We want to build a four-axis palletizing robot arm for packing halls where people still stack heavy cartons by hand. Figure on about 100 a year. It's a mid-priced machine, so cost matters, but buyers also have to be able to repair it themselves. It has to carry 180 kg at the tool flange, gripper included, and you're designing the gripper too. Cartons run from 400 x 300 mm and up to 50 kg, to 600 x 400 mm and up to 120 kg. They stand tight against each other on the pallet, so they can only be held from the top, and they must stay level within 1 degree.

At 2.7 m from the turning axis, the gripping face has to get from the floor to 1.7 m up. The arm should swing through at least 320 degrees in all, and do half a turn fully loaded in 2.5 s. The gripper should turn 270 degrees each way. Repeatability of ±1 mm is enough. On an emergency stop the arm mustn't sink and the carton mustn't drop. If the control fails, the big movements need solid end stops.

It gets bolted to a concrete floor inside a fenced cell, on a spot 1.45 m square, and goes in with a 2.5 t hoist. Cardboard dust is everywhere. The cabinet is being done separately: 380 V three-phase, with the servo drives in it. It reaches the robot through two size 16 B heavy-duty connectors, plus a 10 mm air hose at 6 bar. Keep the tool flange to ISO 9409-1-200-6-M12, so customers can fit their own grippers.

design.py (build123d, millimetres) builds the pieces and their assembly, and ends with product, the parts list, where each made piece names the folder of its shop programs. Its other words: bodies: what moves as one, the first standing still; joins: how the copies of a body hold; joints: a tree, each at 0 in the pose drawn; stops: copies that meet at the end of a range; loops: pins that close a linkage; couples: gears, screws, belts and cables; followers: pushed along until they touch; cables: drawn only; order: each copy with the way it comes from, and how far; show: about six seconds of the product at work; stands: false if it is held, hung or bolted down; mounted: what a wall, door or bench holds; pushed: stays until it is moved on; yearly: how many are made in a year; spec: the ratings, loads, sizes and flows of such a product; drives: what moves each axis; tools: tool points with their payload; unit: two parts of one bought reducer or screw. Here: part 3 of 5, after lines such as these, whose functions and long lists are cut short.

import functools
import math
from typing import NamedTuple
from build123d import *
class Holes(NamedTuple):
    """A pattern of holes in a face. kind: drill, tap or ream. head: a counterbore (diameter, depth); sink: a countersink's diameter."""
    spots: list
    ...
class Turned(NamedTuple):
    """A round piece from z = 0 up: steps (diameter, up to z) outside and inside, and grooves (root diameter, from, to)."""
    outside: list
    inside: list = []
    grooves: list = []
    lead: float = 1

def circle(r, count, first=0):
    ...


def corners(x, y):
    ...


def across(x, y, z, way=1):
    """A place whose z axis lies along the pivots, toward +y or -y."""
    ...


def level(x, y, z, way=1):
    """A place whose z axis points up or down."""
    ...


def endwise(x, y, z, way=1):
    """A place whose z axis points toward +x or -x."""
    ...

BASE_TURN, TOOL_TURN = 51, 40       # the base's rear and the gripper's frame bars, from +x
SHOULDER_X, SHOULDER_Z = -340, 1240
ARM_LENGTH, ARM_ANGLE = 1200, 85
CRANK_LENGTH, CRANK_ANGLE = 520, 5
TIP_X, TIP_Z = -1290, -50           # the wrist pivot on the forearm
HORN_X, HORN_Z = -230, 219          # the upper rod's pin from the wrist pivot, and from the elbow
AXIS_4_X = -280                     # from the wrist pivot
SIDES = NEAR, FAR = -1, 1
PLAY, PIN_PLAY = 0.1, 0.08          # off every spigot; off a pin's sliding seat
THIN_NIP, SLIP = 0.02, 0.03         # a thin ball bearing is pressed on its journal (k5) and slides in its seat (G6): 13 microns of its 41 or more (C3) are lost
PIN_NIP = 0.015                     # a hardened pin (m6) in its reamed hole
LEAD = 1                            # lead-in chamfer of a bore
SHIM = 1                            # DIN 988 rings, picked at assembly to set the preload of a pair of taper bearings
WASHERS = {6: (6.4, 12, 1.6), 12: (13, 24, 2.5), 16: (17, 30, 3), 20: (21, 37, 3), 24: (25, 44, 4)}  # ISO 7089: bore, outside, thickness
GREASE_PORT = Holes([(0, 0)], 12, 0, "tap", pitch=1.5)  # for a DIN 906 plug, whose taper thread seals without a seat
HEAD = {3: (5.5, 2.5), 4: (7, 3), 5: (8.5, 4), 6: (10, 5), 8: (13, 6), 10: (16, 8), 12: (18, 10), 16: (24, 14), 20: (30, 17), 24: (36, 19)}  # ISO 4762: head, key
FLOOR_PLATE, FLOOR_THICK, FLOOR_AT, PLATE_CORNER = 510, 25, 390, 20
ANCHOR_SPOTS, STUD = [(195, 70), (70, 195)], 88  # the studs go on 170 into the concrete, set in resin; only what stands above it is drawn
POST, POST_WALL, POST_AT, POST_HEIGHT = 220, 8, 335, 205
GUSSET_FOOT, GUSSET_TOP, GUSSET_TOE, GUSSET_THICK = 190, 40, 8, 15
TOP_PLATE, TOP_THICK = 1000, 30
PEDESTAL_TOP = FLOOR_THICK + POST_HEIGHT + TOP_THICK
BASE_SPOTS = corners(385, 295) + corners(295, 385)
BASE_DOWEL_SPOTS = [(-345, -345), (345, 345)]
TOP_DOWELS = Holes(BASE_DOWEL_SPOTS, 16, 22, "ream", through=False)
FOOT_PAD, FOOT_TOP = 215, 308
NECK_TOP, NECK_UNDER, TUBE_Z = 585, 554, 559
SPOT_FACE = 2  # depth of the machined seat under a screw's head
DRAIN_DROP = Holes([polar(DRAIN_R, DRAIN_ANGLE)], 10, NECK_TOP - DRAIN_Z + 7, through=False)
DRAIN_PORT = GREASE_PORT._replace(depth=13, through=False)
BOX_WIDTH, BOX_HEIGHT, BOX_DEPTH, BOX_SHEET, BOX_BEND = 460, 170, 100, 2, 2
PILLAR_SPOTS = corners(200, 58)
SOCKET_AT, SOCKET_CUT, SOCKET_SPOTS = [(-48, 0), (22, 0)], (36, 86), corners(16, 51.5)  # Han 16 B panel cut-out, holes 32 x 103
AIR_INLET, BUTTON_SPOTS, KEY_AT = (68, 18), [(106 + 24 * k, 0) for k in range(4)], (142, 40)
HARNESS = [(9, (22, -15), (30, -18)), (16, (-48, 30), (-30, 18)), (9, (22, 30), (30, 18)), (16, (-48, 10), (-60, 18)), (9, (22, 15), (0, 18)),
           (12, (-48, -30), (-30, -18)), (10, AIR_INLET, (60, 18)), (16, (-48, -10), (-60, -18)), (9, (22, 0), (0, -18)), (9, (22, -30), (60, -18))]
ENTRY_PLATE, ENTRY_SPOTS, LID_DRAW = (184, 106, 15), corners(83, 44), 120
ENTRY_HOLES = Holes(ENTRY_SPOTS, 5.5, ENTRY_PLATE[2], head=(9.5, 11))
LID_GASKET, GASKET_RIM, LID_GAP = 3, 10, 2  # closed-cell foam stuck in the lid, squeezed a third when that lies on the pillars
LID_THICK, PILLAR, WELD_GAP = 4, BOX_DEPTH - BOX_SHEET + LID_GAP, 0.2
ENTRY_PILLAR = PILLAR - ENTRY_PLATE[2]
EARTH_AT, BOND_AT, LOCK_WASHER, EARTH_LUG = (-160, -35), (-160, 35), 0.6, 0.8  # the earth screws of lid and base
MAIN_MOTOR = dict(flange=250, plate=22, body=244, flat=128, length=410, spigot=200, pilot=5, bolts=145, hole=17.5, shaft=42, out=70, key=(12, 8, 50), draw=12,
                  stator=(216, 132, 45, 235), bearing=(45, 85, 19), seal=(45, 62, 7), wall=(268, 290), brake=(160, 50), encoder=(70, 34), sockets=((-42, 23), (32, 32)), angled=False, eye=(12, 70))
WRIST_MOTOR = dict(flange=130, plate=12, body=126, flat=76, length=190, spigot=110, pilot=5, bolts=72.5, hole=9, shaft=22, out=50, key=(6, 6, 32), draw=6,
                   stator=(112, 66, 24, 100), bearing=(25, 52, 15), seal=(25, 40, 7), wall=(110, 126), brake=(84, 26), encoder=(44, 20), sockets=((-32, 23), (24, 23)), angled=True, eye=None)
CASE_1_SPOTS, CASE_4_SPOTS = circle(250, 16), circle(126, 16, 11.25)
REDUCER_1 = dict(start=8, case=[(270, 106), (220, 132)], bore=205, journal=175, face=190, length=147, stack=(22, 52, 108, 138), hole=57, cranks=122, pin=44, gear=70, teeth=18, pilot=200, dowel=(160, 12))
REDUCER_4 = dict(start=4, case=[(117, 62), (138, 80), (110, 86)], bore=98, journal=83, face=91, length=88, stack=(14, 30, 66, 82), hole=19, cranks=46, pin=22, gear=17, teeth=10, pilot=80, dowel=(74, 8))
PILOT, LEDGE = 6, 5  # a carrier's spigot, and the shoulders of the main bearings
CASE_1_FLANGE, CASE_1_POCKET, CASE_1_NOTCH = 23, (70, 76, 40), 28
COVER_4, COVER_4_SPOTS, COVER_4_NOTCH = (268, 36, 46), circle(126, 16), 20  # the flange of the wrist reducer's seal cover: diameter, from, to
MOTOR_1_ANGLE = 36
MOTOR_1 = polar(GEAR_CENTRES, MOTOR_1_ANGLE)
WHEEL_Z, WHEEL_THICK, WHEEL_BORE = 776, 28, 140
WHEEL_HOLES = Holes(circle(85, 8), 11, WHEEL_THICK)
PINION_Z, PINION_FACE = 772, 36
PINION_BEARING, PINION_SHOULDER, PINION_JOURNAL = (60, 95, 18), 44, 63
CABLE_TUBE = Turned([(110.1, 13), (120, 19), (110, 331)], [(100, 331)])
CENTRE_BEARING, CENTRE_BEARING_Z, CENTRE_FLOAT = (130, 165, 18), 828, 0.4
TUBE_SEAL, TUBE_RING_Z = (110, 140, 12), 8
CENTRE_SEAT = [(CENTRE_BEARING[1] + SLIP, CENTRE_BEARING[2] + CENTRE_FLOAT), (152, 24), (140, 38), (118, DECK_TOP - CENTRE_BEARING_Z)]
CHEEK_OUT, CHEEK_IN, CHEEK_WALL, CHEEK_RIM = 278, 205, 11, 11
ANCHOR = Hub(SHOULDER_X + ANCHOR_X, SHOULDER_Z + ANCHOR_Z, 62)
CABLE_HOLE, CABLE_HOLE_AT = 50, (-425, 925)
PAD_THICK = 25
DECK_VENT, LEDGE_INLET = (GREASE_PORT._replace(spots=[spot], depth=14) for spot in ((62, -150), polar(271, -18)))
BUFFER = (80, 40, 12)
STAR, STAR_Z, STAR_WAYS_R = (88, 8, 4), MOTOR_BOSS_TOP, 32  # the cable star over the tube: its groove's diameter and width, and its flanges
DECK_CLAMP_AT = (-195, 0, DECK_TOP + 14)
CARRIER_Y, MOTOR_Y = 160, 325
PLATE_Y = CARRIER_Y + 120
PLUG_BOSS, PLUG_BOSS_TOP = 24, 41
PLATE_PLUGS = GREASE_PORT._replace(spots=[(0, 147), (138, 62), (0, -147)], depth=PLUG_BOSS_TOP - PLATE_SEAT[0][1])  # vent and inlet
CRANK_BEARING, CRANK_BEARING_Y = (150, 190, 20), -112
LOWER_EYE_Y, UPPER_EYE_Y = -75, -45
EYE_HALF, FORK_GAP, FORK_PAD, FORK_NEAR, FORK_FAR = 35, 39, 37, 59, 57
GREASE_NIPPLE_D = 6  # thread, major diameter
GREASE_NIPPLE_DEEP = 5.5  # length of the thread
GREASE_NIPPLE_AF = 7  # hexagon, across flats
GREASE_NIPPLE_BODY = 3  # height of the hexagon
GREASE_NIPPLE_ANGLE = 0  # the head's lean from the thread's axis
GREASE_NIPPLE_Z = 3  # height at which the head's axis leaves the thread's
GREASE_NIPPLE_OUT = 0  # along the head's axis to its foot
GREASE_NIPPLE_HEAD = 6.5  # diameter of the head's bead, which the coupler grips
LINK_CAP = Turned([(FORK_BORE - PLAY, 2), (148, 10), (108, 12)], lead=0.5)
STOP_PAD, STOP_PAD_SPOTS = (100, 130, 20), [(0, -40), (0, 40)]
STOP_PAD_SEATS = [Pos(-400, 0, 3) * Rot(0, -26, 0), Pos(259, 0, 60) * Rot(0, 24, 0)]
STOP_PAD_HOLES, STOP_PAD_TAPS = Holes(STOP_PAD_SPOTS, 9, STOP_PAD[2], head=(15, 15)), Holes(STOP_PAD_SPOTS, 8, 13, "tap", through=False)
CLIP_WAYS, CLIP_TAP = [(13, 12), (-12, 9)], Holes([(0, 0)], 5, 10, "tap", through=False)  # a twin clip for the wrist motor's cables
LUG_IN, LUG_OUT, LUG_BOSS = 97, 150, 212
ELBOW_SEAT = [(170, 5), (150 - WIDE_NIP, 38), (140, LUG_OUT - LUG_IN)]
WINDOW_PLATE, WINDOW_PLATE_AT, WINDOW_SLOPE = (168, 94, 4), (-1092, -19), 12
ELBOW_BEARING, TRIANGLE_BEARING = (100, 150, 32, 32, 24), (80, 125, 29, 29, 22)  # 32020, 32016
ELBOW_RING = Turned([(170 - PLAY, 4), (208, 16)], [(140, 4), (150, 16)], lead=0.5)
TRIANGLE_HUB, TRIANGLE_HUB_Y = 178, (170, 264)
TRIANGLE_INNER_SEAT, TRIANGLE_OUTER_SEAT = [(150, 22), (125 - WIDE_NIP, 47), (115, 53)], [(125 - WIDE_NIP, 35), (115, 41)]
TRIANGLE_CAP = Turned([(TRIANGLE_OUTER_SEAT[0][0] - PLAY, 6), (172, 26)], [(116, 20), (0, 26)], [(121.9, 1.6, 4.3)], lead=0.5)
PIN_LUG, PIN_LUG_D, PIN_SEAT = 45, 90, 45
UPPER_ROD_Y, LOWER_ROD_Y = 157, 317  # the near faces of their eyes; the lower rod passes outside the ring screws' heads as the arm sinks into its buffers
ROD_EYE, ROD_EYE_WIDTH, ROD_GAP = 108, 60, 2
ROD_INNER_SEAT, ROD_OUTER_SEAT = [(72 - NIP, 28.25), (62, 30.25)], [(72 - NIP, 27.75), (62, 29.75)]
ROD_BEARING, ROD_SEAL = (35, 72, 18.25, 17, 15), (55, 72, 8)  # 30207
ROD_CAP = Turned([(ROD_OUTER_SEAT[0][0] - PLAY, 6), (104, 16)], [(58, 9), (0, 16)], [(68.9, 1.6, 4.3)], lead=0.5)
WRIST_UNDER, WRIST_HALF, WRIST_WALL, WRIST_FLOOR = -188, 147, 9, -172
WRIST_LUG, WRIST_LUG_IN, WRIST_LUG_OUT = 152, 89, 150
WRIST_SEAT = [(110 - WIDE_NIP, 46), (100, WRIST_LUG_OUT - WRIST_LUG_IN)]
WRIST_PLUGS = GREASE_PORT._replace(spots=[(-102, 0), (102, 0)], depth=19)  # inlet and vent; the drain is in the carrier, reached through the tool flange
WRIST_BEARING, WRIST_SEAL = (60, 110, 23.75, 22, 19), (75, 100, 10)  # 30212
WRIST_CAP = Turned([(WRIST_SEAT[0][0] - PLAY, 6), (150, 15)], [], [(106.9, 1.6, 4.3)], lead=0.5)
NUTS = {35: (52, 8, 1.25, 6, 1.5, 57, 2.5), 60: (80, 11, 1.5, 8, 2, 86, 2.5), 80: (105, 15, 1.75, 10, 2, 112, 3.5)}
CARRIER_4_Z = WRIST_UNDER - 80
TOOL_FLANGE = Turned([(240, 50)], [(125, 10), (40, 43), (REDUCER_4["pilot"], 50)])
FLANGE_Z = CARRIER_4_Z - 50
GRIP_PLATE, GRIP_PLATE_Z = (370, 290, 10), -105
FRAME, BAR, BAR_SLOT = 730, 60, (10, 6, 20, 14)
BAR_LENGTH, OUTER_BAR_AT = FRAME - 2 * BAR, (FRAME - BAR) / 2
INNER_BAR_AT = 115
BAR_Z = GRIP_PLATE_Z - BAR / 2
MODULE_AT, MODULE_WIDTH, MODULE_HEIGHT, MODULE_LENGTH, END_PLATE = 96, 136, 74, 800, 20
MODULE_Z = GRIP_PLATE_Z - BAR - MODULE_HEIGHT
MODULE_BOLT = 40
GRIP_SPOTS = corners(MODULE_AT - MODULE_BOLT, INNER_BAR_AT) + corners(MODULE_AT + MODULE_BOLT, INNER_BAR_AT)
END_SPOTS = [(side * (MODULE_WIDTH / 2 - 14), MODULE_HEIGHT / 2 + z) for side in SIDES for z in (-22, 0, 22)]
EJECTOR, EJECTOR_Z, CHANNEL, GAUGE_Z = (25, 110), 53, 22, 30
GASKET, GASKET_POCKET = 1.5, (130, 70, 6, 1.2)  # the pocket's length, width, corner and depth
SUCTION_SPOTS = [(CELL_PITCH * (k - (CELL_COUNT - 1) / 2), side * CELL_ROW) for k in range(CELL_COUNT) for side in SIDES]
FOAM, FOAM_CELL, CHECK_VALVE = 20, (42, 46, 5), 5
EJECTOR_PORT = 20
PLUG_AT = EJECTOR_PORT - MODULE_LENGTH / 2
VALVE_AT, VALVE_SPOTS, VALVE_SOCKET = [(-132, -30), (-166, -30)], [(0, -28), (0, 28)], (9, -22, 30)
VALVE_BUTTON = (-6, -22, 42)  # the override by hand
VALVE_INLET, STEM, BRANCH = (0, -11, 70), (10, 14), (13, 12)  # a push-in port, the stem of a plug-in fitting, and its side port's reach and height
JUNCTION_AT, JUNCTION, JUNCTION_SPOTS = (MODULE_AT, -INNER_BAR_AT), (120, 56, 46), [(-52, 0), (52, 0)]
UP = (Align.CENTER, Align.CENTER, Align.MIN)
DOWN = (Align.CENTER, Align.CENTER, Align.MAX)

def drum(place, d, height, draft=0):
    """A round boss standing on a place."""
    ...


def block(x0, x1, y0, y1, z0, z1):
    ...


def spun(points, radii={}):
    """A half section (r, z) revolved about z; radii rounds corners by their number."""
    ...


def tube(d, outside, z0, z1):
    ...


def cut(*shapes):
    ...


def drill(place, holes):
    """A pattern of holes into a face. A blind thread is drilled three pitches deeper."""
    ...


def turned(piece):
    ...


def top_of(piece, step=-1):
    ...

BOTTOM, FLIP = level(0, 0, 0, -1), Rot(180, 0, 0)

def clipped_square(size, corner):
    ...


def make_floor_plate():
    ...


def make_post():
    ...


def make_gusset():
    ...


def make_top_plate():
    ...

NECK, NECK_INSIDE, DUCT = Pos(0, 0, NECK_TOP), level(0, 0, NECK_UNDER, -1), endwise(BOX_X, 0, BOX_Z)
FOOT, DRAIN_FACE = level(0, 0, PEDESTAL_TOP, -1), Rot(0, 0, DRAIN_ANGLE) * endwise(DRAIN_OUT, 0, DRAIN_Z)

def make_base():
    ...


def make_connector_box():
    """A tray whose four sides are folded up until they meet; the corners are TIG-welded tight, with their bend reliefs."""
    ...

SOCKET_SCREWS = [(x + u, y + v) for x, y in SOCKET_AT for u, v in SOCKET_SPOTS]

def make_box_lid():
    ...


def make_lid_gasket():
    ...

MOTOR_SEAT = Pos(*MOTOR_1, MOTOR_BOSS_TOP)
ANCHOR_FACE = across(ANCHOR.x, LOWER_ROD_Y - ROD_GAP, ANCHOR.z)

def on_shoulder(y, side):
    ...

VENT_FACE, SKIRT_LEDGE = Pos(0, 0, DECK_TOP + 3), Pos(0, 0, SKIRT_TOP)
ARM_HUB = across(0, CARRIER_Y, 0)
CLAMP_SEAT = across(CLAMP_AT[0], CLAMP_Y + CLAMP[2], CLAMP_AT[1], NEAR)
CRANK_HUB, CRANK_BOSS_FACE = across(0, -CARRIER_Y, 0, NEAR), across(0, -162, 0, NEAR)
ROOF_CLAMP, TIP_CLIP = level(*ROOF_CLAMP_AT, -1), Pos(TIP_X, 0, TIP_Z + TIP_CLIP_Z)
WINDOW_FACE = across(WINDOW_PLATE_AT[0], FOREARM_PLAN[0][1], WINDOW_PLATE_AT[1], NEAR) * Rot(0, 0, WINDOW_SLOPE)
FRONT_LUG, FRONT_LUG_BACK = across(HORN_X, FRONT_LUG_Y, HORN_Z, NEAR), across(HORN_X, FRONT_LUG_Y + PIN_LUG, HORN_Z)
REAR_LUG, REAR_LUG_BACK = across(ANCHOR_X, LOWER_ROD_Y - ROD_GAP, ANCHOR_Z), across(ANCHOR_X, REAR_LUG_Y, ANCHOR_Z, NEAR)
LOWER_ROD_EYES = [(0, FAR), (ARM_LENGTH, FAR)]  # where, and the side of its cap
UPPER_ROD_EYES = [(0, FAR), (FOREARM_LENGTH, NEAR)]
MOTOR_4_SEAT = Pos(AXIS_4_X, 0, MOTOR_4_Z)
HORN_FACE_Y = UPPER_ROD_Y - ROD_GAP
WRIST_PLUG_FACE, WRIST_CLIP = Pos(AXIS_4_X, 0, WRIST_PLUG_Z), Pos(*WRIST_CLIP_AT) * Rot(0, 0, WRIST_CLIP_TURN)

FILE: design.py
def bar_section():
    """A 60 x 60 profile: a T-slot in each side, and a hollow in each corner."""
    mouth, lip, wide, deep = BAR_SLOT
    a = BAR / 2
    side = [(a, -a + 2), (a, -mouth / 2), (a - lip, -mouth / 2), (a - lip, -wide / 2), (a - deep, -wide / 2), (a - deep, wide / 2), (a - lip, wide / 2), (a - lip, mouth / 2), (a, mouth / 2), (a, a - 2)]
    turns = [lambda u, v: (u, v), lambda u, v: (-v, u), lambda u, v: (-u, -v), lambda u, v: (v, -u)]
    return [t(*p) for t in turns for p in side], [[(x + u, y + v) for u, v in corners(6.5, 6.5)] for x, y in corners(20, 20)]


def extruded(section, length):
    with BuildSketch(Plane.YZ) as face:
        Polygon(*section[0], align=None)
        for hollow in section[1]:
            Polygon(*hollow, align=None, mode=Mode.SUBTRACT)
    extrude(face.sketch, length / 2, both=True)


BAR_HOLES = Holes([(x, 0) for x, y in GRIP_SPOTS if y > 0], 9, BAR, head=(14, BAR_SLOT[3] + 0.2))
BAR_TAP = Holes([(0, 0)], 12, 30, "tap", through=False)
CROSS_HOLES = Holes([(side * x, 0) for x in (INNER_BAR_AT, OUTER_BAR_AT) for side in (NEAR, FAR)], 13.5, BAR, head=(22, 18))


def make_frame_bar():
    with BuildPart() as bar:
        extruded(bar_section(), BAR_LENGTH)
        drill(Pos(0, 0, BAR / 2), BAR_HOLES)
        for side in (NEAR, FAR):
            drill(endwise(side * BAR_LENGTH / 2, 0, 0, side), BAR_TAP)
    return bar.part


def make_cross_bar():
    with BuildPart() as bar:
        extruded(bar_section(), FRAME)
        drill(Pos(0, 0, BAR / 2), CROSS_HOLES)
    return bar.part


CHAMBER_FLOOR, CHAMBER_TOP, MODULE_WALL = 6, 36, 22  # wide enough for the end screws, and for the gaskets to seal on


def module_section():
    """A vacuum chamber below, two hollows above, and between them the web that takes the ejector's channel."""
    a, h = MODULE_WIDTH / 2, MODULE_HEIGHT
    side = [(a - 2, 0), (a, 2), (a, 23), (a - 2, 25), (a, 27), (a, 47), (a - 2, 49), (a, 51), (a, h - 2), (a - 2, h)]
    chamber = [(a - MODULE_WALL, CHAMBER_FLOOR), (a - MODULE_WALL, CHAMBER_TOP)]
    hollow = [(19, 42), (a - MODULE_WALL, 42), (a - MODULE_WALL, h - 13), (19, h - 13)]
    flip = lambda points: [(-y, z) for y, z in points[::-1]]
    channel = [(y, EJECTOR_Z + z) for y, z in circle(CHANNEL / 2, 48)]
    return side + flip(side), [chamber + flip(chamber), hollow, flip(hollow), channel]


MODULE_TOP = Pos(0, 0, MODULE_HEIGHT)
MODULE_TAPS = Holes(corners(OUTER_BAR_AT, MODULE_BOLT), 8, 13, "tap")
MODULE_END_TAPS = Holes([(y, z - MODULE_HEIGHT / 2) for y, z in END_SPOTS], 6, 16, "tap", through=False)
MODULE_PORT = [Holes([(PLUG_AT, 0)], 16, 16, "tap", pitch=1.5), Holes([(PLUG_AT, 0)], 14.5, MODULE_HEIGHT - CHAMBER_TOP)]
CELL_TAPS = Holes(SUCTION_SPOTS, CHECK_VALVE, CHAMBER_FLOOR, "tap")
EJECTOR_FACE, EJECTOR_SEAT = endwise(-MODULE_LENGTH / 2, 0, EJECTOR_Z, -1), Holes([(0, 0)], *EJECTOR, through=False)  # the gasket holds the ejector against the drill's cone


def make_module_body():
    with BuildPart() as body:
        extruded(module_section(), MODULE_LENGTH)
        for holes in (MODULE_TAPS, *MODULE_PORT):
            drill(MODULE_TOP, holes)
        drill(BOTTOM, CELL_TAPS)
        drill(EJECTOR_FACE, EJECTOR_SEAT)
        cut(EJECTOR_FACE * level(0, 0, -EJECTOR[1], -1) * Solid.make_cone(EJECTOR[0] / 2, 0, 0.3 * EJECTOR[0]))
        for side in (NEAR, FAR):
            drill(endwise(side * MODULE_LENGTH / 2, 0, MODULE_HEIGHT / 2, side), MODULE_END_TAPS)
    return body.part


END_FACE = Pos(0, 0, END_PLATE)
END_HOLES = Holes(END_SPOTS, 6.6, END_PLATE, head=(11, 6.5))
G18 = dict(d=9.73, pitch=0.907)  # ISO 228 G1/8
GAUGE_PORT = Holes([(0, GAUGE_Z)], G18["d"], END_PLATE, "tap", pitch=G18["pitch"])
AIR_PORT = Holes([(0, 0)], G18["d"], 8, "tap", through=False, pitch=G18["pitch"])
AIR_DROP, AIR_FEED = Holes([(0, 0)], 6, MODULE_HEIGHT - EJECTOR_Z + 2, through=False), Holes([(0, -EJECTOR_Z)], 8, 13, through=False)
AIR_FACE = across(0, MODULE_HEIGHT, END_PLATE / 2)
EXHAUST = Holes([(0, EJECTOR_Z)], 16, END_PLATE, "tap", pitch=1.5)


def end_plate():
    with BuildSketch() as face:
        with Locations((0, MODULE_HEIGHT / 2)):
            RectangleRounded(MODULE_WIDTH, MODULE_HEIGHT, 3)
    extrude(face.sketch, END_PLATE)
    with BuildSketch() as pocket:
        with Locations((0, MODULE_HEIGHT / 2)):
            RectangleRounded(*GASKET_POCKET[:3])
    extrude(pocket.sketch, GASKET_POCKET[3], mode=Mode.SUBTRACT)
    drill(END_FACE, END_HOLES)


def make_front_plate():
    with BuildPart() as plate:
        end_plate()
        drill(END_FACE, GAUGE_PORT)
        drill(AIR_FACE, AIR_PORT)
        drill(AIR_FACE, AIR_DROP)
        drill(BOTTOM, AIR_FEED)
    return plate.part


def make_rear_plate():
    with BuildPart() as plate:
        end_plate()
        drill(END_FACE, EXHAUST)
    return plate.part


def make_end_gasket():
    """Seals the vacuum chamber, and the ejector's face from it; it is open where the profile is hollow."""
    long, wide, corner, _ = GASKET_POCKET
    with BuildPart() as gasket:
        with BuildSketch():
            with Locations((0, MODULE_HEIGHT / 2)):
                RectangleRounded(long - 1, wide - 1, corner)
            for hollow in module_section()[1][:-1]:
                Polygon(*hollow, align=None, mode=Mode.SUBTRACT)
            for spots, d in ((END_SPOTS, 7), ([(0, EJECTOR_Z)], 14)):
                with Locations(*spots):
                    Circle(d / 2, mode=Mode.SUBTRACT)
        extrude(amount=GASKET)
    return gasket.part


FOAM_SIZE = (MODULE_LENGTH + 2 * END_PLATE, MODULE_WIDTH - 4)


def make_foam_pad():
    with BuildPart() as pad:
        with BuildSketch():
            RectangleRounded(*FOAM_SIZE, 4)
            with Locations(*SUCTION_SPOTS):
                RectangleRounded(*FOAM_CELL, mode=Mode.SUBTRACT)
        extrude(amount=FOAM)
    return pad.part


# ================================================================ bought: drives
def motor_section(m):
    """A square with its corners scooped out for the flange screws."""
    a, b = m["body"] / 2, m["flat"] / 2
    with BuildSketch() as section:
        Polygon(*clipped_square(m["body"], a - b), align=None)
        with Locations(*circle((a + b) / math.sqrt(2) + 0.2 * m["body"], 4, 45)):
            Circle(0.25 * m["body"], mode=Mode.SUBTRACT)
    return section.sketch


def motor_sockets(m):
    """Where the encoder's and the power plug screw on: straight out from the side, or angled toward the flange."""
    side, z = -m["body"] / 2, m["length"] - 36
    return [level(u, side - 22, z - 6, -1) if m["angled"] else across(u, side - 12, z, NEAR) for u, d in m["sockets"]]


def make_motor_housing(m):
    (d, outer, wide), (wall, wall_top), length = m["bearing"], m["wall"], m["length"]
    with BuildPart() as housing:
        with BuildSketch():
            RectangleRounded(m["flange"], m["flange"], m["flange"] / 16)
        extrude(amount=m["plate"])
        extrude(motor_section(m), length)
        fillet(housing.edges().group_by(Axis.Z)[-1], 2)
        for z in (wall, wall_top + m["brake"][1]):
            cut(block(-200, 200, -200, 200, z, z + 1.5) - scale(extrude(motor_section(m), length, mode=Mode.PRIVATE), (0.985, 0.985, 1), about=(0, 0, 0), mode=Mode.PRIVATE))
        add([drum(Pos(x, y, length), m["hole"] / 2, 2) for u, v in ((0.46, 0.2), (0.2, 0.46)) for x, y in corners(u * m["body"], v * m["body"])])
        if m["eye"]:  # the hole for a lifting eye, and one more cover screw on that side
            cut(drum(across(0, m["body"] / 2, m["eye"][1], NEAR), m["eye"][0], 11))
            add(drum(Pos(0, 0.46 * m["body"], length), m["hole"] / 2, 2))
        add(drum(BOTTOM, m["spigot"] - PLAY, m["pilot"]))
        cut(tube(m["spigot"] - 3.1, m["spigot"] + 2, -3.4, -0.7))
        for place, (u, thread) in zip(motor_sockets(m), m["sockets"]):
            add(drum(place, thread, 12))
            add(place * Box(thread + 6, 48, 36, align=DOWN, mode=Mode.PRIVATE) if m["angled"] else drum(place * Pos(0, 0, -14), thread + 10, 14))
        cut(spun([(0, -10), (d / 2 + 0.3, -10), (d / 2 + 0.3, 3), (outer / 2, 3), (outer / 2, wide + 5), (m["stator"][0] / 2, wide + 5), (m["stator"][0] / 2, wall), (outer / 2, wall),
                  (outer / 2, wall_top), (m["stator"][0] / 2 - 6, wall_top), (m["stator"][0] / 2 - 6, length - 10), (0, length - 10)]))
        cut(drum(Pos(0, 0, -m["pilot"]), *m["seal"][1:]))
        drill(Pos(0, 0, m["plate"]), Holes(circle(m["bolts"], 4, 45), m["hole"], m["plate"]))
    return housing.part


def make_motor_stator(m):
    """The laminated core with its winding heads."""
    outer, inner, z0, z1 = m["stator"]
    head = z0 - m["bearing"][2] - 7
    with BuildPart() as stator:
        add([tube(inner, outer, z0, z1), tube(inner + 8, outer - 20, z0 - head, z1 + head)])
    return stator.part


def key_place(m):
    return endwise(m["shaft"] / 2 - 0.6 * m["key"][1], 0, -m["pilot"] - (m["out"] - m["pilot"]) / 2)


def make_key(m):
    with BuildPart() as key:
        with BuildSketch():
            SlotOverall(m["key"][2], m["key"][0], rotation=90)
        extrude(amount=m["key"][1])
    return key.part


def make_motor_rotor(m):
    outer, inner, z0, z1 = m["stator"]
    brake_top = m["wall"][1] + m["brake"][1]
    with BuildPart() as rotor:
        add(drum(Pos(0, 0, -m["out"]), m["shaft"], m["out"]))
        add(drum(Pos(0, 0, -m["pilot"]), m["bearing"][0], brake_top + m["pilot"] - 1))
        add(drum(Pos(0, 0, z0), inner - 2, z1 - z0))
        add(drum(Pos(0, 0, brake_top - 1), 12, m["encoder"][1] - 6))
        cut(key_place(m) * make_key(m))
        cut(drum(Pos(0, 0, -m["out"]), m["draw"], 2.5 * m["draw"]))
    return rotor.part


def make_motor_bearing(m):
    d, outer, wide = m["bearing"]
    with BuildPart() as bearing:
        add(tube(d, outer, 0, wide))
        cut(*[tube(0.7 * d + 0.3 * outer, 0.3 * d + 0.7 * outer, z, z + 1) for z in (0, wide - 1)])
    return bearing.part


def make_motor_brake(m):
    """Friction disc, armature and magnet body of the spring-applied brake."""
    d, high = m["brake"]
    with BuildPart() as brake:
        add(tube(m["bearing"][0] + 0.4, d, 0, high))
        cut(tube(0.8 * d, d + 2, 0.15 * high, 0.3 * high), tube(0.88 * d, d + 2, 0.42 * high, 0.45 * high))
    return brake.part


def make_motor_encoder(m):
    d, high = m["encoder"]
    with BuildPart() as encoder:
        Cylinder(d / 2, high, align=UP)
        Cylinder(6.1, high - 4, align=UP, mode=Mode.SUBTRACT)
    return encoder.part


def make_plug(thread):
    """A keyed round plug: coupling nut, body and cable gland."""
    with BuildPart() as plug:
        turned(Turned([(thread + 8, 18), (thread + 4, 50), (thread - 2, 62)], [(thread, 12), (0, 62)]))
    return plug.part


def make_input_gear(m, r):
    """A keyed sleeve on the motor's shaft, whose teeth drive the reducer's planets."""
    end = m["out"]
    with BuildPart() as gear:
        add(tube(m["draw"] + 1, 2 * r["gear"], -end - 10, -m["pilot"] - 3))
        cut(drum(Pos(0, 0, -end), m["shaft"], end), block(0, m["shaft"] / 2 + 0.4 * m["key"][1] + 0.2, -m["key"][0] / 2, m["key"][0] / 2, -end + 2, 0))
    return gear.part


def make_reducer_case(r, holes, flange_top):
    points, z = [(r["bore"], r["start"])], r["start"]
    for radius, to in r["case"][:-1]:
        points += [(radius - PLAY / 2, z), (radius - PLAY / 2, to)]
        z = to
    spigot, top = r["case"][-1]
    with BuildPart() as case:
        add(spun([*points, (spigot - PLAY / 2, z), (spigot - PLAY / 2, top), (r["bore"], top)]))
        add(tube(2 * (r["bore"] - LEDGE), 2 * r["bore"], *r["stack"][1:3]))
        cut(tube(2 * spigot - 3.1, 2 * spigot + 2, z + 1.5, z + 4.2))
        drill(Pos(0, 0, flange_top), holes)
    return case.part

def make_turret_reducer_case():
    """Its sixteen screws go up into the turret from pockets in the rim, each with a notch under it for the key."""
    rim, top = REDUCER_1["case"][0]
    with BuildPart() as case:
        add(make_reducer_case(REDUCER_1, Holes(CASE_1_SPOTS, 17.5, CASE_1_FLANGE), top))
        with BuildSketch(Plane.XY.offset(top - CASE_1_FLANGE)):
            with PolarLocations(rim, len(CASE_1_SPOTS)):
                RectangleRounded(*CASE_1_POCKET[:2], 8)
        extrude(amount=-CASE_1_POCKET[2], mode=Mode.SUBTRACT)
        with BuildSketch():
            with PolarLocations(rim, len(CASE_1_SPOTS)):
                SlotCenterToCenter(2 * (rim - CASE_1_SPOTS[0][0]), CASE_1_NOTCH)
        extrude(amount=top - CASE_1_FLANGE, mode=Mode.SUBTRACT)
    return case.part


def make_wrist_reducer_case():
    """A second ring of screws holds its seal cover, whose flange is notched to let the mounting screws pass."""
    d, low, high = COVER_4
    with BuildPart() as case:
        add([make_reducer_case(REDUCER_4, Holes(CASE_4_SPOTS, 9, 18), WRIST_UNDER - CARRIER_4_Z), tube(2 * REDUCER_4["bore"], d, low, high)])
        cut(*[drum(Pos(x, y, low), COVER_4_NOTCH, high - low) for x, y in CASE_4_SPOTS])
        add([level(x, y, low, -1) * make_cap_screw(8, 8) for x, y in COVER_4_SPOTS])
    return case.part


def posts(r, grow):
    """The three posts that join a carrier's halves through the discs."""
    inner, outer, half = 0.72 * r["journal"] - grow, r["journal"] - 4 + grow, 31 + grow
    wedge = Face(Wire.make_polygon([(x, 0, z) for x, z in ((inner, r["stack"][1] - grow), (outer, r["stack"][1] - grow), (outer, r["stack"][2] + grow), (inner, r["stack"][2] + grow))]))
    return [Rot(0, 0, a - half) * Solid.revolve(wedge, 2 * half, Axis.Z) for a in (60, 180, 300)]


def make_reducer_carrier(r, place, holes):
    z0, z1, z2, z3 = r["stack"]
    hollow = r is REDUCER_1
    with BuildPart() as carrier:
        add([drum(BOTTOM, r["pilot"] - PLAY, PILOT), drum(Pos(), 2 * r["face"], z0), drum(Pos(), 2 * r["journal"], z1), drum(Pos(0, 0, z2), 2 * r["journal"], r["length"] - z2)])
        add([*posts(r, 0), drum(Pos(0, 0, z3), 2 * (r["journal"] + LEDGE), r["length"] - z3)])
        cut(drum(Pos(0, 0, z1 - 6), 2 * r["hole"], 200))
        cut(*[drum(Pos(x, y, z0), r["pin"], 200) for x, y in circle(r["cranks"], 3)])
        cut(drum(Pos(r["dowel"][0], 0, 0), r["dowel"][1], r["dowel"][1] + 1))
        if hollow:
            cut(drum(level(0, 0, r["length"], -1), CENTRE_SEAT[0][0], CENTRE_BEARING[2]), drum(level(0, 0, r["length"], -1), 148, CENTRE_BEARING[2] + 2))
            cut(drum(Pos(0, 0, -PILOT), TUBE_SEAL[0] + 0.1, z1), tube(100, TUBE_SEAL[0] + 3.1, TUBE_RING_Z - 1.35, TUBE_RING_Z + 1.35))
            cut(drum(Pos(*DRAIN_DROP.spots[0]), DRAIN_DROP.d, z1))
        if r is REDUCER_4:
            cut(drum(Pos(0, 0, -PILOT), GREASE_PORT.d, z1))
        drill(place, holes)
    return carrier.part


def make_main_bearing(r):
    """An angular contact bearing between carrier and case."""
    inner, outer, wide = r["journal"], r["bore"], r["stack"][1] - r["stack"][0]
    step = (outer - inner) / 3
    with BuildPart() as bearing:
        add(tube(2 * inner, 2 * outer, 0, wide))
        cut(*[tube(2 * (inner + step), 2 * (outer - step), z, z + wide / 5) for z in (0, 0.8 * wide)])
    return bearing.part


def make_cycloid_disc(r):
    z1, z2 = r["stack"][1:3]
    with BuildPart() as disc:
        add(tube(2 * r["hole"] + 2, 2 * (r["bore"] - LEDGE - 1), z1 + 1, (z1 + z2) / 2 - 1))
        cut(*posts(r, 2), *[drum(Pos(x, y), r["pin"], 200) for x, y in circle(r["cranks"], 3)])
    return disc.part


def make_crankshaft(r):
    """An eccentric shaft with its planet."""
    with BuildPart() as shaft:
        add(drum(Pos(0, 0, r["stack"][0]), r["pin"], r["length"] + 3 - r["stack"][0]))
        add(drum(Pos(0, 0, r["length"] + 3), 2 * (r["cranks"] - r["gear"] - 1), r["teeth"]))
    return shaft.part


def make_centre_gear():
    """The hollow reducer's input: journal, teeth, a flange for the wheel, and a second journal."""
    r, base = REDUCER_1, NECK_TOP
    with BuildPart() as gear:
        add(tube(116, CENTRE_BEARING[0] + THIN_NIP, r["length"] - CENTRE_BEARING[2], CENTRE_BEARING_Z + CENTRE_BEARING[2] - base))
        add([tube(116, WHEEL_BORE - PLAY, r["length"], CENTRE_BEARING_Z - base), tube(116, 200, WHEEL_Z - base - 18, WHEEL_Z - base)])
        drill(Pos(0, 0, WHEEL_Z - base), Holes(WHEEL_HOLES.spots, 10, 18))
    return gear.part


# ================================================================ bought: bearings, seals, fasteners
ROLLER_LEAN = 12


def raceway(size, z, way):
    """The radius of a taper bearing's outer (way = 1) or inner (-1) raceway at z."""
    d, outer, width, inner_width, _ = size
    section = (outer - d) / 2
    return d / 2 + section * (0.53 + 0.22 * way) + (z - width + 0.53 * inner_width) * math.tan(math.radians(ROLLER_LEAN))


def make_cup(size):
    with BuildPart() as cup:
        add(spun([(raceway(size, 0, 1), 0), (size[1] / 2 - 1, 0), (size[1] / 2, 1), (size[1] / 2, size[4]), (raceway(size, size[4], 1), size[4])]))
    return cup.part


def make_cone(size):
    d, outer, width, inner_width, _ = size
    low, middle, roller = width - inner_width, width - 0.53 * inner_width, 0.215 * (outer - d)
    rib, pitch = width - 0.18 * inner_width, raceway(size, middle, 0)
    with BuildPart() as cone:
        add(spun([(d / 2, low), (raceway(size, low, -1) + 0.5, low), (raceway(size, rib, -1) + 0.5, rib), (pitch, rib), (pitch, width), (d / 2 + 1, width), (d / 2, width - 1)]))
        with Locations(*[Rot(0, 0, a) * Pos(pitch, 0, middle) * Rot(0, ROLLER_LEAN, 0) for a in range(0, 360, 20 if d < 70 else 15)]):
            Cylinder(roller / 2 - 0.05, 0.58 * inner_width)
    return cone.part


def make_outer_ring(size):
    d, outer, wide = size
    with BuildPart() as ring:
        add(tube(0.3 * d + 0.7 * outer, outer, 0, wide))
        with Locations((0, 0, wide / 2)):
            Torus((d + outer) / 4, 0.13 * (outer - d) + 0.05, mode=Mode.SUBTRACT)
    return ring.part


def make_inner_ring(size):
    """With its balls, drawn as one ring."""
    d, outer, wide = size
    with BuildPart() as ring:
        add(tube(d, 0.7 * d + 0.3 * outer, 0, wide))
        with Locations((0, 0, wide / 2)):
            Torus((d + outer) / 4, 0.13 * (outer - d))
    return ring.part


def make_seal(size, lip=0):
    """A rotary shaft seal, closed toward +z; lip: how far its free lip reaches inside the shaft's radius."""
    a, b, wide = size[0] / 2, size[1] / 2, size[2]
    with BuildPart() as seal:
        add(spun([(b, 0), (b, wide), (a + 0.6, wide), (a + 0.8, 0.5 * wide), (a - lip, 0.3 * wide), (a + 1, 0.15 * wide), (a + 2.6, 0.15 * wide), (a + 2.6, wide - 2), (b - 2, wide - 2), (b - 2, 0)]))
    return seal.part


def make_o_ring(d, cord):
    with BuildPart() as ring:
        Torus((d + cord) / 2, cord / 2)
    return ring.part


def make_slotted_nut(d):
    outer, high, _, slot = NUTS[d][:4]
    with BuildPart() as nut:
        add(spun([(d / 2, 0), (outer / 2 - 4, 0), (outer / 2, 2.5), (outer / 2, high), (d / 2, high)]))
        with PolarLocations(outer / 2, 4):
            Box(6, slot, 2 * high, mode=Mode.SUBTRACT)
    return nut.part


def make_tab_washer(d):
    outer, _, thick, tab, _, teeth, reach = NUTS[d]
    with BuildPart() as washer:
        with BuildSketch():
            Circle(outer / 2 - 4)
            with PolarLocations(teeth / 2 - 5, 15):
                Rectangle(10, tab - 2)
            Circle(d / 2 + 0.1, mode=Mode.SUBTRACT)
            with Locations((d / 2, 0)):
                Rectangle(2 * reach, tab - 0.2)
        extrude(amount=thick)
    return washer.part


def hexagon(flats, z0, z1, mode=Mode.ADD):
    with BuildSketch(Plane.XY.offset(z0)) as section:
        RegularPolygon(flats / 2, 6, major_radius=False)
    extrude(section.sketch, z1 - z0, mode=mode)


@functools.cache
def make_cap_screw(d, length):
    head, key = HEAD[d]
    with BuildPart() as screw:
        add(spun([(0, -length), (d / 2 - 0.6, -length), (d / 2, 0.6 - length), (d / 2, 0), (head / 2, 0), (head / 2, 0.9 * d), (head / 2 - 0.1 * d, d), (0, d)]))
        hexagon(key, 0.45 * d, d, Mode.SUBTRACT)
    return screw.part


def make_sunk_screw(length):
    """ISO 10642 M8."""
    with BuildPart() as screw:
        add(spun([(0, -length), (3.2, -length), (4, 0.8 - length), (4, -4.95), (8.95, 0), (0, 0)]))
        hexagon(5, -3.5, 0, Mode.SUBTRACT)
    return screw.part


def make_dowel(d, length):
    with BuildPart() as dowel:
        turned(Turned([(d, length)]))
    return dowel.part


def make_diamond_pin(d, length, shank, head=0):
    """A locating pin that is relieved along x, so that it only keeps its piece from turning. head: the diameter beyond the shank, if that is less."""
    with BuildPart() as pin:
        turned(Turned([(d, shank), (head, length)] if head else [(d, length)]))
        with BuildSketch(Plane.XY.offset(shank)):
            Circle(d)
            Polygon((0.36 * d, 0), (0, 0.7 * d), (-0.36 * d, 0), (0, -0.7 * d), align=None, mode=Mode.SUBTRACT)
        extrude(amount=length, mode=Mode.SUBTRACT)
    return pin.part


def make_clocking_pin(pin):
    """It is pressed in with its relief toward the spigot or the round dowel."""
    return make_diamond_pin(pin.d + PIN_NIP, pin.length, pin.seated - LEAD, pin.d - pin.play)


def make_ring(d, outer, high):
    with BuildPart() as ring:
        add(tube(d, outer, 0, high))
    return ring.part


def make_anchor_stud():
    with BuildPart() as stud:
        Cylinder(10, STUD, align=DOWN)
    return stud.part


def make_nut(d, flats, high):
    with BuildPart() as nut:
        hexagon(flats, 0, high)
        Cylinder(d / 2, high, align=UP, mode=Mode.SUBTRACT)
    return nut.part


def make_earth_lug():
    """A crimped ring terminal, its barrel toward -x."""
    with BuildPart() as lug:
        add([tube(5.3, 10, 0, EARTH_LUG), block(-12, -4, -2.5, 2.5, 0, EARTH_LUG), drum(endwise(-10, 0, 2.7, -1), 5.2, 8)])
    return lug.part


def make_screw_plug():
    """DIN 908 M16 x 1.5."""
    with BuildPart() as plug:
        Cylinder(8, 12, align=DOWN)
        Cylinder(10.5, 3, align=UP)
        hexagon(8, -4.5, 3, Mode.SUBTRACT)
    return plug.part


def make_buffer():
    with BuildPart() as buffer:
        Cylinder(BUFFER[0] / 2, BUFFER[1], align=UP)
        fillet(buffer.edges().sort_by(Axis.Z)[-1], 5)
        Cylinder(BUFFER[2] / 2, BUFFER[2], align=DOWN)
    return buffer.part


def make_stop_pad():
    """Polyurethane bonded to a steel plate, on which the screws' heads bear."""
    with BuildPart() as pad:
        Box(*STOP_PAD, align=UP)
        fillet(pad.edges().group_by(Axis.Z)[-1], 4)
        drill(Pos(0, 0, STOP_PAD[2]), STOP_PAD_HOLES)
    return pad.part


def make_taper_plug(d):
    """DIN 906; it stands 2 out of its hole."""
    with BuildPart() as plug:
        add(drum(Pos(0, 0, -8), d, 10))
        hexagon(d / 2, -3, 2, Mode.SUBTRACT)
    return plug.part


def make_grease_nipple_nipple():
    lean = math.radians(GREASE_NIPPLE_ANGLE)
    along = (math.sin(lean), 0, math.cos(lean))
    with BuildPart() as nipple:
        Cylinder(GREASE_NIPPLE_D / 2, GREASE_NIPPLE_DEEP, align=(Align.CENTER, Align.CENTER, Align.MAX))
        chamfer(nipple.edges().group_by(Axis.Z)[0], 0.6)
        with BuildSketch():
            RegularPolygon(GREASE_NIPPLE_AF / 2, 6, major_radius=False, rotation=30)  # a flat faces +x
        extrude(amount=GREASE_NIPPLE_BODY)
        with BuildSketch(Plane(origin=(0, 0, GREASE_NIPPLE_Z), x_dir=(along[2], 0, -along[0]), z_dir=(0, -1, 0))):  # half the head
            f = GREASE_NIPPLE_OUT
            Polygon((0, 0), (3, 0), (3, f), (2.45, f + 1.4), (2.45, f + 2.8), (GREASE_NIPPLE_HEAD / 2, f + 3.8), (GREASE_NIPPLE_HEAD / 2, f + 4.9), (1.6, f + 7.5), (0, f + 7.5), align=None)
        revolve(axis=Axis((0, 0, GREASE_NIPPLE_Z), along))
        with Locations(Plane(origin=(0, 0, GREASE_NIPPLE_Z), x_dir=(along[2], 0, -along[0]), z_dir=along).offset(GREASE_NIPPLE_OUT + 7.5)):
            Cylinder(1, 1, mode=Mode.SUBTRACT)
            with Locations((0, 0, -0.9)):
                Sphere(0.9)  # the ball that closes it
        with Locations((0, 0, -GREASE_NIPPLE_DEEP)):
            Cylinder(1.25, GREASE_NIPPLE_DEEP + GREASE_NIPPLE_Z, align=(Align.CENTER, Align.CENTER, Align.MIN), mode=Mode.SUBTRACT)
    return nipple.part


def make_cable_star():
    """A grommet with a way for each line; the slits through which they are laid in are left out."""
    d, groove, flange = STAR
    with BuildPart() as star:
        add([drum(Pos(), d, groove), drum(BOTTOM, d + 2 * flange, flange), drum(Pos(0, 0, groove), d + 2 * flange, 4 * flange)])
        cut(*[drum(Pos(*spot, -flange), line[0], 40) for spot, line in zip(circle(STAR_WAYS_R, len(HARNESS)), HARNESS)])
    return star.part


def make_twin_clip():
    """Two rubber-lined loops on one foot."""
    with BuildPart() as clip:
        add([block(-6, 6, CLIP_WAYS[1][0], CLIP_WAYS[0][0], 0, 1.5), *[drum(endwise(-6, y, d / 2 + 2), d + 3, 12) for y, d in CLIP_WAYS]])
        cut(*[drum(endwise(-6, y, d / 2 + 2), d, 12) for y, d in CLIP_WAYS], drum(Pos(), 5.3, 2))
    return clip.part


def make_entry_plate():
    """A split frame with its seal and a grommet that grips each line."""
    with BuildPart() as plate:
        Box(*ENTRY_PLATE, align=UP)
        fillet(plate.edges().filter_by(Axis.Z), 6)
        cut(*[drum(Pos(*spot), d, ENTRY_PLATE[2]) for d, _, spot in HARNESS])
        drill(BOTTOM, ENTRY_HOLES)
    return plate.part


def make_key_switch():
    """A 19 mm panel switch with its key taken out."""
    with BuildPart() as switch:
        add([drum(Pos(), 22, 3), drum(BOTTOM, 19, 14), drum(BOTTOM, 17, 28)])
        cut(block(-1, 1, -4, 4, -6, 3))
        with Locations((-4, 0, -28), (4, 0, -28)):
            Box(0.8, 4.8, 7, align=DOWN)
    return switch.part


def make_grommet():
    with BuildPart() as grommet:
        add([tube(40, CABLE_HOLE, 0, CHEEK_WALL), tube(40, CABLE_HOLE + 8, -3, 0), tube(40, CABLE_HOLE + 8, CHEEK_WALL, CHEEK_WALL + 3)])
    return grommet.part


def make_tube_guard():
    """A rubber edge profile round the cable tube's mouth; its outer lip is 2% under the tube's size."""
    inner, outer = CABLE_TUBE.inside[0][0], CABLE_TUBE.outside[-1][0]
    with BuildPart() as guard:
        add(tube(inner - 4, outer + 4, -7, 3))
        cut(tube(inner, outer - 2.4, -7, 0))
    return guard.part


def make_pillar():
    with BuildPart() as pillar:
        hexagon(10, 0, PILLAR)
        Cylinder(3, 14, align=DOWN)
        cut(drum(level(0, 0, PILLAR, -1), 6, 14))
    return pillar.part


def make_entry_pillar():
    with BuildPart() as pillar:
        hexagon(10, 0, ENTRY_PILLAR)
        cut(drum(Pos(), 5, 12), drum(level(0, 0, ENTRY_PILLAR, -1), 5, 12))
    return pillar.part


# ================================================================ bought: connectors and gripper units
def make_panel_socket():
    """A Han 16 B bulkhead housing with its insert and locking levers."""
    with BuildPart() as socket:
        Box(44, 114, 4, align=UP)
        Box(43, 93, 29, align=UP)
        Box(SOCKET_CUT[0] - 2, SOCKET_CUT[1] - 4, 14, align=DOWN)
        cut(block(-17, 17, -42, 42, 14, 29))
        add([block(-26, 26, y - 3, y + 3, 18, 24) - block(-17, 17, -42, 42, 0, 30) for y in (-42, 42)])
        drill(Pos(0, 0, 4), Holes(SOCKET_SPOTS, 4.5, 4))
    return socket.part


def make_bulkhead_union():
    with BuildPart() as union:
        hexagon(22, 0, 8)
        add([drum(Pos(0, 0, 8), 17, 10), drum(BOTTOM, 16, 22)])
        cut(drum(Pos(0, 0, -22), 10, 40))
    return union.part


def make_release_button():
    """A flush 12 mm panel button with its switch block and two tabs; the button's 1.5 of travel is left out."""
    with BuildPart() as button:
        add([drum(Pos(), 14, 1.5), drum(Pos(), 9, 1.8), drum(BOTTOM, 12, 12), drum(BOTTOM, 10, 18)])
        with Locations((-2.5, 0, -18), (2.5, 0, -18)):
            Box(0.5, 2.2, 5, align=DOWN)
    return button.part


def make_window_unit(wide, high):
    """A hood on the window plate, with two ears and an outlet toward the wrist."""
    with BuildPart() as hood:
        Box(116, 14, 4, align=UP)
        Box(92, wide, high, align=UP)
        chamfer(hood.edges().group_by(Axis.Z)[-1], 5)
        add([block(-6, 8, -wide / 2 - 1, wide / 2 + 1, 4, high + 1.5), drum(endwise(-46, 0, 20, -1), 18, 1.5)])
        drill(Pos(0, 0, 4), Holes([(-52, 0), (52, 0)], 4.5, 4))
    return hood.part


def make_valve():
    with BuildPart() as valve:
        Box(30, 68, 4, align=UP)
        Box(30, 44, 52, align=UP)
        fillet(valve.edges().group_by(Axis.Z)[-1], 2)
        add([drum(Pos(0, y, 52), 16, 18) for y in (-11, 11)])
        add([drum(across(*VALVE_SOCKET, NEAR), 8, 8), drum(across(*VALVE_BUTTON, NEAR), 10, 2)])
        drill(Pos(0, 0, 4), Holes(VALVE_SPOTS, 4.5, 4))
        cut(drum(level(*VALVE_INLET, -1), *STEM))
    return valve.part


def make_plug_in_fitting(tee):
    """A stem for a push-in port and a port toward +x; a tee has one on top as well."""
    (d, stem), (reach, high) = STEM, BRANCH
    with BuildPart() as fitting:
        add([drum(BOTTOM, d, stem), drum(Pos(), 16, high + (22 if tee else 9)), drum(endwise(0, 0, high), 15, reach)])
        cut(drum(Pos(0, 0, -stem), 7, stem + high), drum(endwise(-4, 0, high), d, reach + 4))
        if tee:
            cut(drum(Pos(0, 0, high), 7, 8), drum(Pos(0, 0, high + 8), d, 14))
    return fitting.part


def make_junction_box():
    with BuildPart() as box:
        Box(*JUNCTION, align=UP)
        fillet(box.edges().filter_by(Axis.Z), 6)
        fillet(box.edges().group_by(Axis.Z)[-1], 3)
        drill(Pos(0, 0, JUNCTION[2]), Holes(JUNCTION_SPOTS, 4.5, JUNCTION[2], head=(9, JUNCTION[2] - 4)))
    return box.part


def make_ejector():
    with BuildPart() as ejector:
        add(tube(6, EJECTOR[0] - 0.06, 0, EJECTOR[1]))
        cut(tube(16, 30, EJECTOR_PORT - 11, EJECTOR_PORT + 11), drum(across(0, -12, EJECTOR_PORT), 8, 24))
    return ejector.part


def make_check_valve():
    """It hangs head down; its ball lies on a cross bar until a rush of air lifts it to its seat."""
    with BuildPart() as valve:
        hexagon(8, 0, 6)
        Cylinder(CHECK_VALVE / 2, CHAMBER_FLOOR, align=DOWN)
        cut(drum(BOTTOM, 2, CHAMBER_FLOOR), drum(Pos(), 3.6, 6))
        add([block(-2, 2, -0.4, 0.4, 5, 6), Pos(0, 0, 3.7) * Solid.make_sphere(1.5)])
    return valve.part


def make_vacuum_switch():
    with BuildPart() as switch:
        with Locations((0, 12, 0)):
            Box(56, 36, 12, align=UP)
        fillet(switch.edges().filter_by(Axis.Z), 3)
        cut(block(-23, 23, 13, 26, 11, 12))
        Cylinder(G18["d"] / 2, 10, align=DOWN)
    return switch.part


def make_fitting():
    with BuildPart() as fitting:
        hexagon(14, 0, 5)
        add([drum(Pos(0, 0, 5), 13.8, 16), drum(BOTTOM, G18["d"], 6)])
        cut(drum(Pos(0, 0, -6), 6, 12), drum(Pos(0, 0, 4), 8, 17))
    return fitting.part


def make_silencer():
    with BuildPart() as silencer:
        hexagon(22, 0, 6)
        add([drum(Pos(0, 0, 6), 20, 22), drum(BOTTOM, 16, 12)])
        cut(drum(Pos(0, 0, -12), 12, 36))
    return silencer.part


# ================================================================ places

BASE = Rot(0, 0, BASE_TURN)
FEET = [BASE * Rot(0, 0, 90 * k) for k in range(4)]
BOX = BASE * DUCT
LID = BOX * Pos(0, 0, BOX_DEPTH + LID_GAP + LID_THICK)
SHOULDER = Pos(SHOULDER_X, 0, SHOULDER_Z)
ARM, CRANK = SHOULDER * Rot(0, -ARM_ANGLE, 0), SHOULDER * Rot(0, -CRANK_ANGLE, 0)
ELBOW = Pos((ARM * Pos(ARM_LENGTH, 0, 0)).position)
FOREARM = ELBOW * Rot(0, -CRANK_ANGLE, 0)
LINK = CRANK * Pos(CRANK_LENGTH, 0, 0) * Rot(0, CRANK_ANGLE - ARM_ANGLE, 0)
WRIST = Pos((FOREARM * Pos(TIP_X, 0, TIP_Z)).position)
LOWER_ROD_AT = Pos(ANCHOR.x, LOWER_ROD_Y + ROD_EYE_WIDTH / 2, ANCHOR.z) * Rot(0, -ARM_ANGLE, 0)
UPPER_ROD_AT = WRIST * Pos(HORN_X, UPPER_ROD_Y + ROD_EYE_WIDTH / 2, HORN_Z) * Rot(0, -CRANK_ANGLE - math.degrees(math.atan(TIP_Z / TIP_X)), 0)
TOOL = WRIST * Pos(AXIS_4_X, 0, FLANGE_Z) * Rot(0, 0, TOOL_TURN)
GRIP = TOOL * Pos(0, 0, GRIP_PLATE_Z + GRIP_PLATE[2])
MODULES = [TOOL * Pos(side * MODULE_AT, 0, MODULE_Z) * Rot(0, 0, 90) for side in (NEAR, FAR)]
FRONTS, REARS = ([module * Rot(0, 0, turn) * endwise(MODULE_LENGTH / 2, 0, 0) for module in MODULES] for turn in (180, 0))
WINDOW = FOREARM * WINDOW_FACE * Pos(0, 0, WINDOW_PLATE[2])

# Of each pair, the first belongs to axis 2 (far side) and the second to axis 3 (near side).
CARRIERS = [ARM * ARM_HUB, CRANK * CRANK_HUB]
CASES = [on_shoulder(CARRIER_Y, FAR) * Rot(0, 0, 180), on_shoulder(CARRIER_Y, NEAR)]
PLATES = [case * Pos(0, 0, PLATE_Y - CARRIER_Y) for case in CASES]
PAD = MOTOR_SEAT * Pos(0, 0, PAD_THICK)
MOTORS = [PAD * Rot(0, 0, 180), *[case * Pos(0, 0, MOTOR_Y - CARRIER_Y) for case in CASES]]
ROTORS = [PAD * Rot(0, 0, MOTOR_1_ANGLE), *MOTORS[1:]]
MOTOR_4 = WRIST * MOTOR_4_SEAT
CARRIER_1, CENTRE_GEAR = BASE * NECK, NECK * Rot(0, 0, MOTOR_1_ANGLE)
CARRIER_4, CASE_4 = TOOL * top_of(TOOL_FLANGE), WRIST * Pos(AXIS_4_X, 0, CARRIER_4_Z)
FORKS = [CRANK * across(CRANK_LENGTH, LOWER_EYE_Y, 0, NEAR), FOREARM * across(CRANK_LENGTH, UPPER_EYE_Y, 0, NEAR)]
# The rod pins, z from the lug's face toward the rod: turret, triangle's rear, horn, triangle's front.
PINS = [ANCHOR_FACE, ELBOW * REAR_LUG, WRIST * across(HORN_X, HORN_FACE_Y, HORN_Z), ELBOW * FRONT_LUG]
ROD_CAPS = [rod * across(x, side * (ROD_EYE_WIDTH / 2 - ROD_CAP.outside[0][1]), 0, side) for rod, eyes in ((LOWER_ROD_AT, LOWER_ROD_EYES), (UPPER_ROD_AT, UPPER_ROD_EYES)) for x, side in eyes]
INLETS = [GRIP * Pos(*valve) * Pos(*VALVE_INLET) * Rot(0, 0, turn) for valve, turn in zip(VALVE_AT, (180, 0))]
# The harness is held on each side of every joint: entry plate and star, deck and lower arm, forearm, forearm's tip and wrist.
CLAMPS = [ARM * CLAMP_SEAT, Pos(*DECK_CLAMP_AT) * Rot(0, 0, 180), FOREARM * ROOF_CLAMP]
CLIPS = [FOREARM * TIP_CLIP, WRIST * WRIST_CLIP]
EARTHS = [LID * Pos(*EARTH_AT, -LID_THICK) * FLIP * Rot(0, 0, 180), BOX * Pos(*BOND_AT, BOX_SHEET) * Rot(0, 0, 180)]


def up(z):
    return Pos(0, 0, z)


def each(places, piece, z=0):
    return [place * up(z) * piece for place in places]


def pattern(places, spots, piece, z=0):
    return [place * Pos(x, y, z) * piece for place in places for x, y in spots]


def both_ways(link, y, x=0, z=0):
    return [link * across(x, side * y, z, side) for side in SIDES]


def shims(places, d, outer, z):
    return each(places, make_ring(d + PLAY, outer, SHIM), z)


def cranks(carriers, r):
    return pattern(carriers, circle(r["cranks"], 3), make_crankshaft(r))


def discs(carriers, r):
    return [p for carrier in carriers for p in each([carrier, carrier * up((r["stack"][2] - r["stack"][1]) / 2)], make_cycloid_disc(r))]


def main_bearings(cases, r):
    return [p for case in cases for p in each([case * up(r["stack"][0]), case * up(r["stack"][2])], make_main_bearing(r))]


def output_seal(cases, r):
    return each([case * up(r["stack"][0] - 1) * FLIP for case in cases], make_seal((2 * r["face"], 2 * r["bore"], r["stack"][0] - r["start"] - 2), (r["bore"] - r["face"]) / 8))


def case_ring(cases, r):
    return each(cases, make_o_ring(2 * r["case"][-1][0] - 3.1, 2), r["case"][-2][1] + 2.85)


def cap_ring(caps, cap):
    root, z0, z1 = cap.grooves[0]
    return each(caps, make_o_ring(root, 2), (z0 + z1) / 2)


def cap_screws(caps, cap, holes, d, length):
    return pattern(caps, holes.spots, make_cap_screw(d, length), cap.outside[-1][1] - holes.head[1])


if __name__ == "__main__":
    M, W = MAIN_MOTOR, WRIST_MOTOR
    elbow_bearings = both_ways(FOREARM, LUG_OUT - ELBOW_SEAT[1][1])
    elbow_rings = both_ways(FOREARM, LUG_OUT - ELBOW_RING.outside[0][1])
    triangle_bearings = [ELBOW * across(0, TRIANGLE_HUB_Y[0] + TRIANGLE_INNER_SEAT[1][1], 0, NEAR), ELBOW * across(0, TRIANGLE_HUB_Y[1] - TRIANGLE_OUTER_SEAT[0][1], 0)]
    triangle_nut = FOREARM * across(0, TRIANGLE_HUB_Y[1] - TRIANGLE_OUTER_SEAT[0][1] + TRIANGLE_BEARING[2], 0)
    triangle_caps = [ELBOW * across(0, TRIANGLE_HUB_Y[1] - TRIANGLE_CAP.outside[0][1], 0)]
    eye_sides = [fork * turn for fork in FORKS for turn in (Pos(), FLIP)]
    link_caps = [fork * up(FORK_NEAR - LINK_CAP.outside[0][1]) for fork in FORKS]
    link_discs = [fork * FLIP * up(FORK_FAR) for fork in FORKS]
    wrist_bearings = both_ways(WRIST, WRIST_LUG_OUT - WRIST_SEAT[0][1])
    wrist_nut = wrist_bearings[1] * up(WRIST_BEARING[2])
    wrist_caps = both_ways(WRIST, WRIST_LUG_OUT - WRIST_CAP.outside[0][1])
    rod_bearings = [place for pin in PINS for place in (pin * up(ROD_GAP + ROD_INNER_SEAT[0][1]) * FLIP, pin * up(ROD_GAP + ROD_EYE_WIDTH - ROD_OUTER_SEAT[0][1]))]
    rod_nuts = [place * up(ROD_BEARING[2]) for place in rod_bearings[1::2]]
    rod_discs = [pin * up(-PIN_LUG) * FLIP for pin in PINS[2:]]

    grease_ports = [place * Pos(*spot) for place, holes in (
        (BASE * DRAIN_FACE, DRAIN_PORT), (VENT_FACE, DECK_VENT), (SKIRT_LEDGE, LEDGE_INLET), *[(plate * up(PLUG_BOSS_TOP), PLATE_PLUGS) for plate in PLATES],
        (WRIST * WRIST_PLUG_FACE, WRIST_PLUGS), (CARRIER_4 * up(-PILOT) * FLIP, GREASE_PORT)) for spot in holes.spots]
    module_ports = [module * MODULE_TOP * Pos(PLUG_AT, 0) for module in MODULES]
    stop_pads = [FOREARM * seat * FLIP for seat in STOP_PAD_SEATS]
    floor = [foot * Pos(FLOOR_AT, FLOOR_AT) for foot in FEET]
    centre_bearings = [up(CENTRE_BEARING_Z), NECK * up(REDUCER_1["length"] - CENTRE_BEARING[2])]
    crank_bearing, pinion_bearing = SHOULDER * across(0, CRANK_BEARING_Y, 0), Pos(*MOTOR_1, PINION_Z + PINION_SHOULDER)
    cross_bars = [TOOL * endwise(side * (BAR_LENGTH + BAR) / 2, 0, BAR_Z, side) for side in SIDES]
    inner_bars = [TOOL * level(0, side * INNER_BAR_AT, BAR_Z, -1) for side in SIDES]
    outer_bars = [TOOL * level(0, side * OUTER_BAR_AT, BAR_Z) for side in SIDES]
    assembly = Compound(children=[
        *each(floor, make_floor_plate()),  # Floor plate
        *each([foot * Pos(POST_AT, POST_AT, FLOOR_THICK) for foot in FEET], make_post()),  # Post
        *each([foot * Pos(POST_AT, POST_AT, FLOOR_THICK) * Rot(0, 0, a) * across(POST / 2, GUSSET_THICK / 2, 0, NEAR) for foot in FEET for a in (0, 90)], make_gusset()),  # Gusset
        BASE * up(PEDESTAL_TOP - TOP_THICK) * make_top_plate(),  # Top plate-1
        *pattern(floor, ANCHOR_SPOTS, make_anchor_stud(), STUD),  # Anchor stud
        *pattern(floor, ANCHOR_SPOTS, make_ring(*WASHERS[20]), FLOOR_THICK),  # Anchor washer
        *pattern(floor, ANCHOR_SPOTS, make_nut(20, 30, 18), FLOOR_THICK + WASHERS[20][2]),  # Anchor nut
        BASE * make_base(),  # Base-1
        *pattern([BASE], BASE_SPOTS, make_ring(*WASHERS[24]), FOOT_TOP - SPOT_FACE),  # Base washer
        *pattern([BASE], BASE_SPOTS, make_cap_screw(24, 80), FOOT_TOP - SPOT_FACE + WASHERS[24][2]),  # Base screw
        *pattern([BASE], BASE_DOWEL_SPOTS[:1], make_dowel(16, 50), PEDESTAL_TOP - TOP_DOWELS.depth),  # Base dowel
        BASE * Pos(*BASE_DOWEL_SPOTS[1], PEDESTAL_TOP - TOP_DOWELS.depth) * Rot(0, 0, 45) * make_diamond_pin(16 + PIN_NIP, 50, TOP_DOWELS.depth),  # Diamond pin-1
        BOX * make_connector_box(),  # Connector box-1
        *pattern([BOX], PILLAR_SPOTS, make_pillar(), BOX_SHEET),  # Lid pillar
        BOX * up(BOX_SHEET) * make_entry_plate(),  # Entry plate-1
        *pattern([BOX], ENTRY_SPOTS, make_entry_pillar(), BOX_SHEET + ENTRY_PLATE[2]),  # Entry pillar
        *pattern([LID, BOX * up(BOX_SHEET + ENTRY_HOLES.head[1]) * FLIP], ENTRY_SPOTS, make_cap_screw(5, 12)),  # Entry screw
        LID * up(-LID_THICK) * make_box_lid(),  # Box lid-1
        LID * up(-LID_THICK - LID_GASKET) * make_lid_gasket(),  # Lid gasket-1
        LID * Pos(*KEY_AT) * make_key_switch(),  # Key switch-1
        LID * Pos(*KEY_AT, -LID_THICK - 3) * make_nut(19, 22, 3),  # Key switch nut-1
        *pattern([LID], PILLAR_SPOTS, make_cap_screw(6, 12)),  # Lid screw
        *pattern([LID], SOCKET_AT, make_panel_socket()),  # Panel socket
        *pattern([LID], SOCKET_SCREWS, make_cap_screw(4, 8), 4),  # Socket screw
        LID * Pos(*AIR_INLET) * make_bulkhead_union(),  # Air inlet-1
        LID * Pos(*AIR_INLET, -LID_THICK) * FLIP * make_nut(16, 22, 5),  # Air inlet nut-1
        *pattern([LID], BUTTON_SPOTS, make_release_button()),  # Release button
        *pattern([LID], BUTTON_SPOTS, make_nut(12, 14, 3), -LID_THICK - 3),  # Button nut
        *each([LID * Pos(*EARTH_AT), EARTHS[1] * up(LOCK_WASHER + EARTH_LUG)], make_cap_screw(5, 12)),  # Earth screw
        *each(EARTHS, make_ring(5.3, 10, LOCK_WASHER)),  # Earth lock washer
        *each(EARTHS, make_earth_lug(), LOCK_WASHER),  # Earth lug
        EARTHS[0] * up(LOCK_WASHER + EARTH_LUG) * make_nut(5, 8, 4.7),  # Earth nut-1
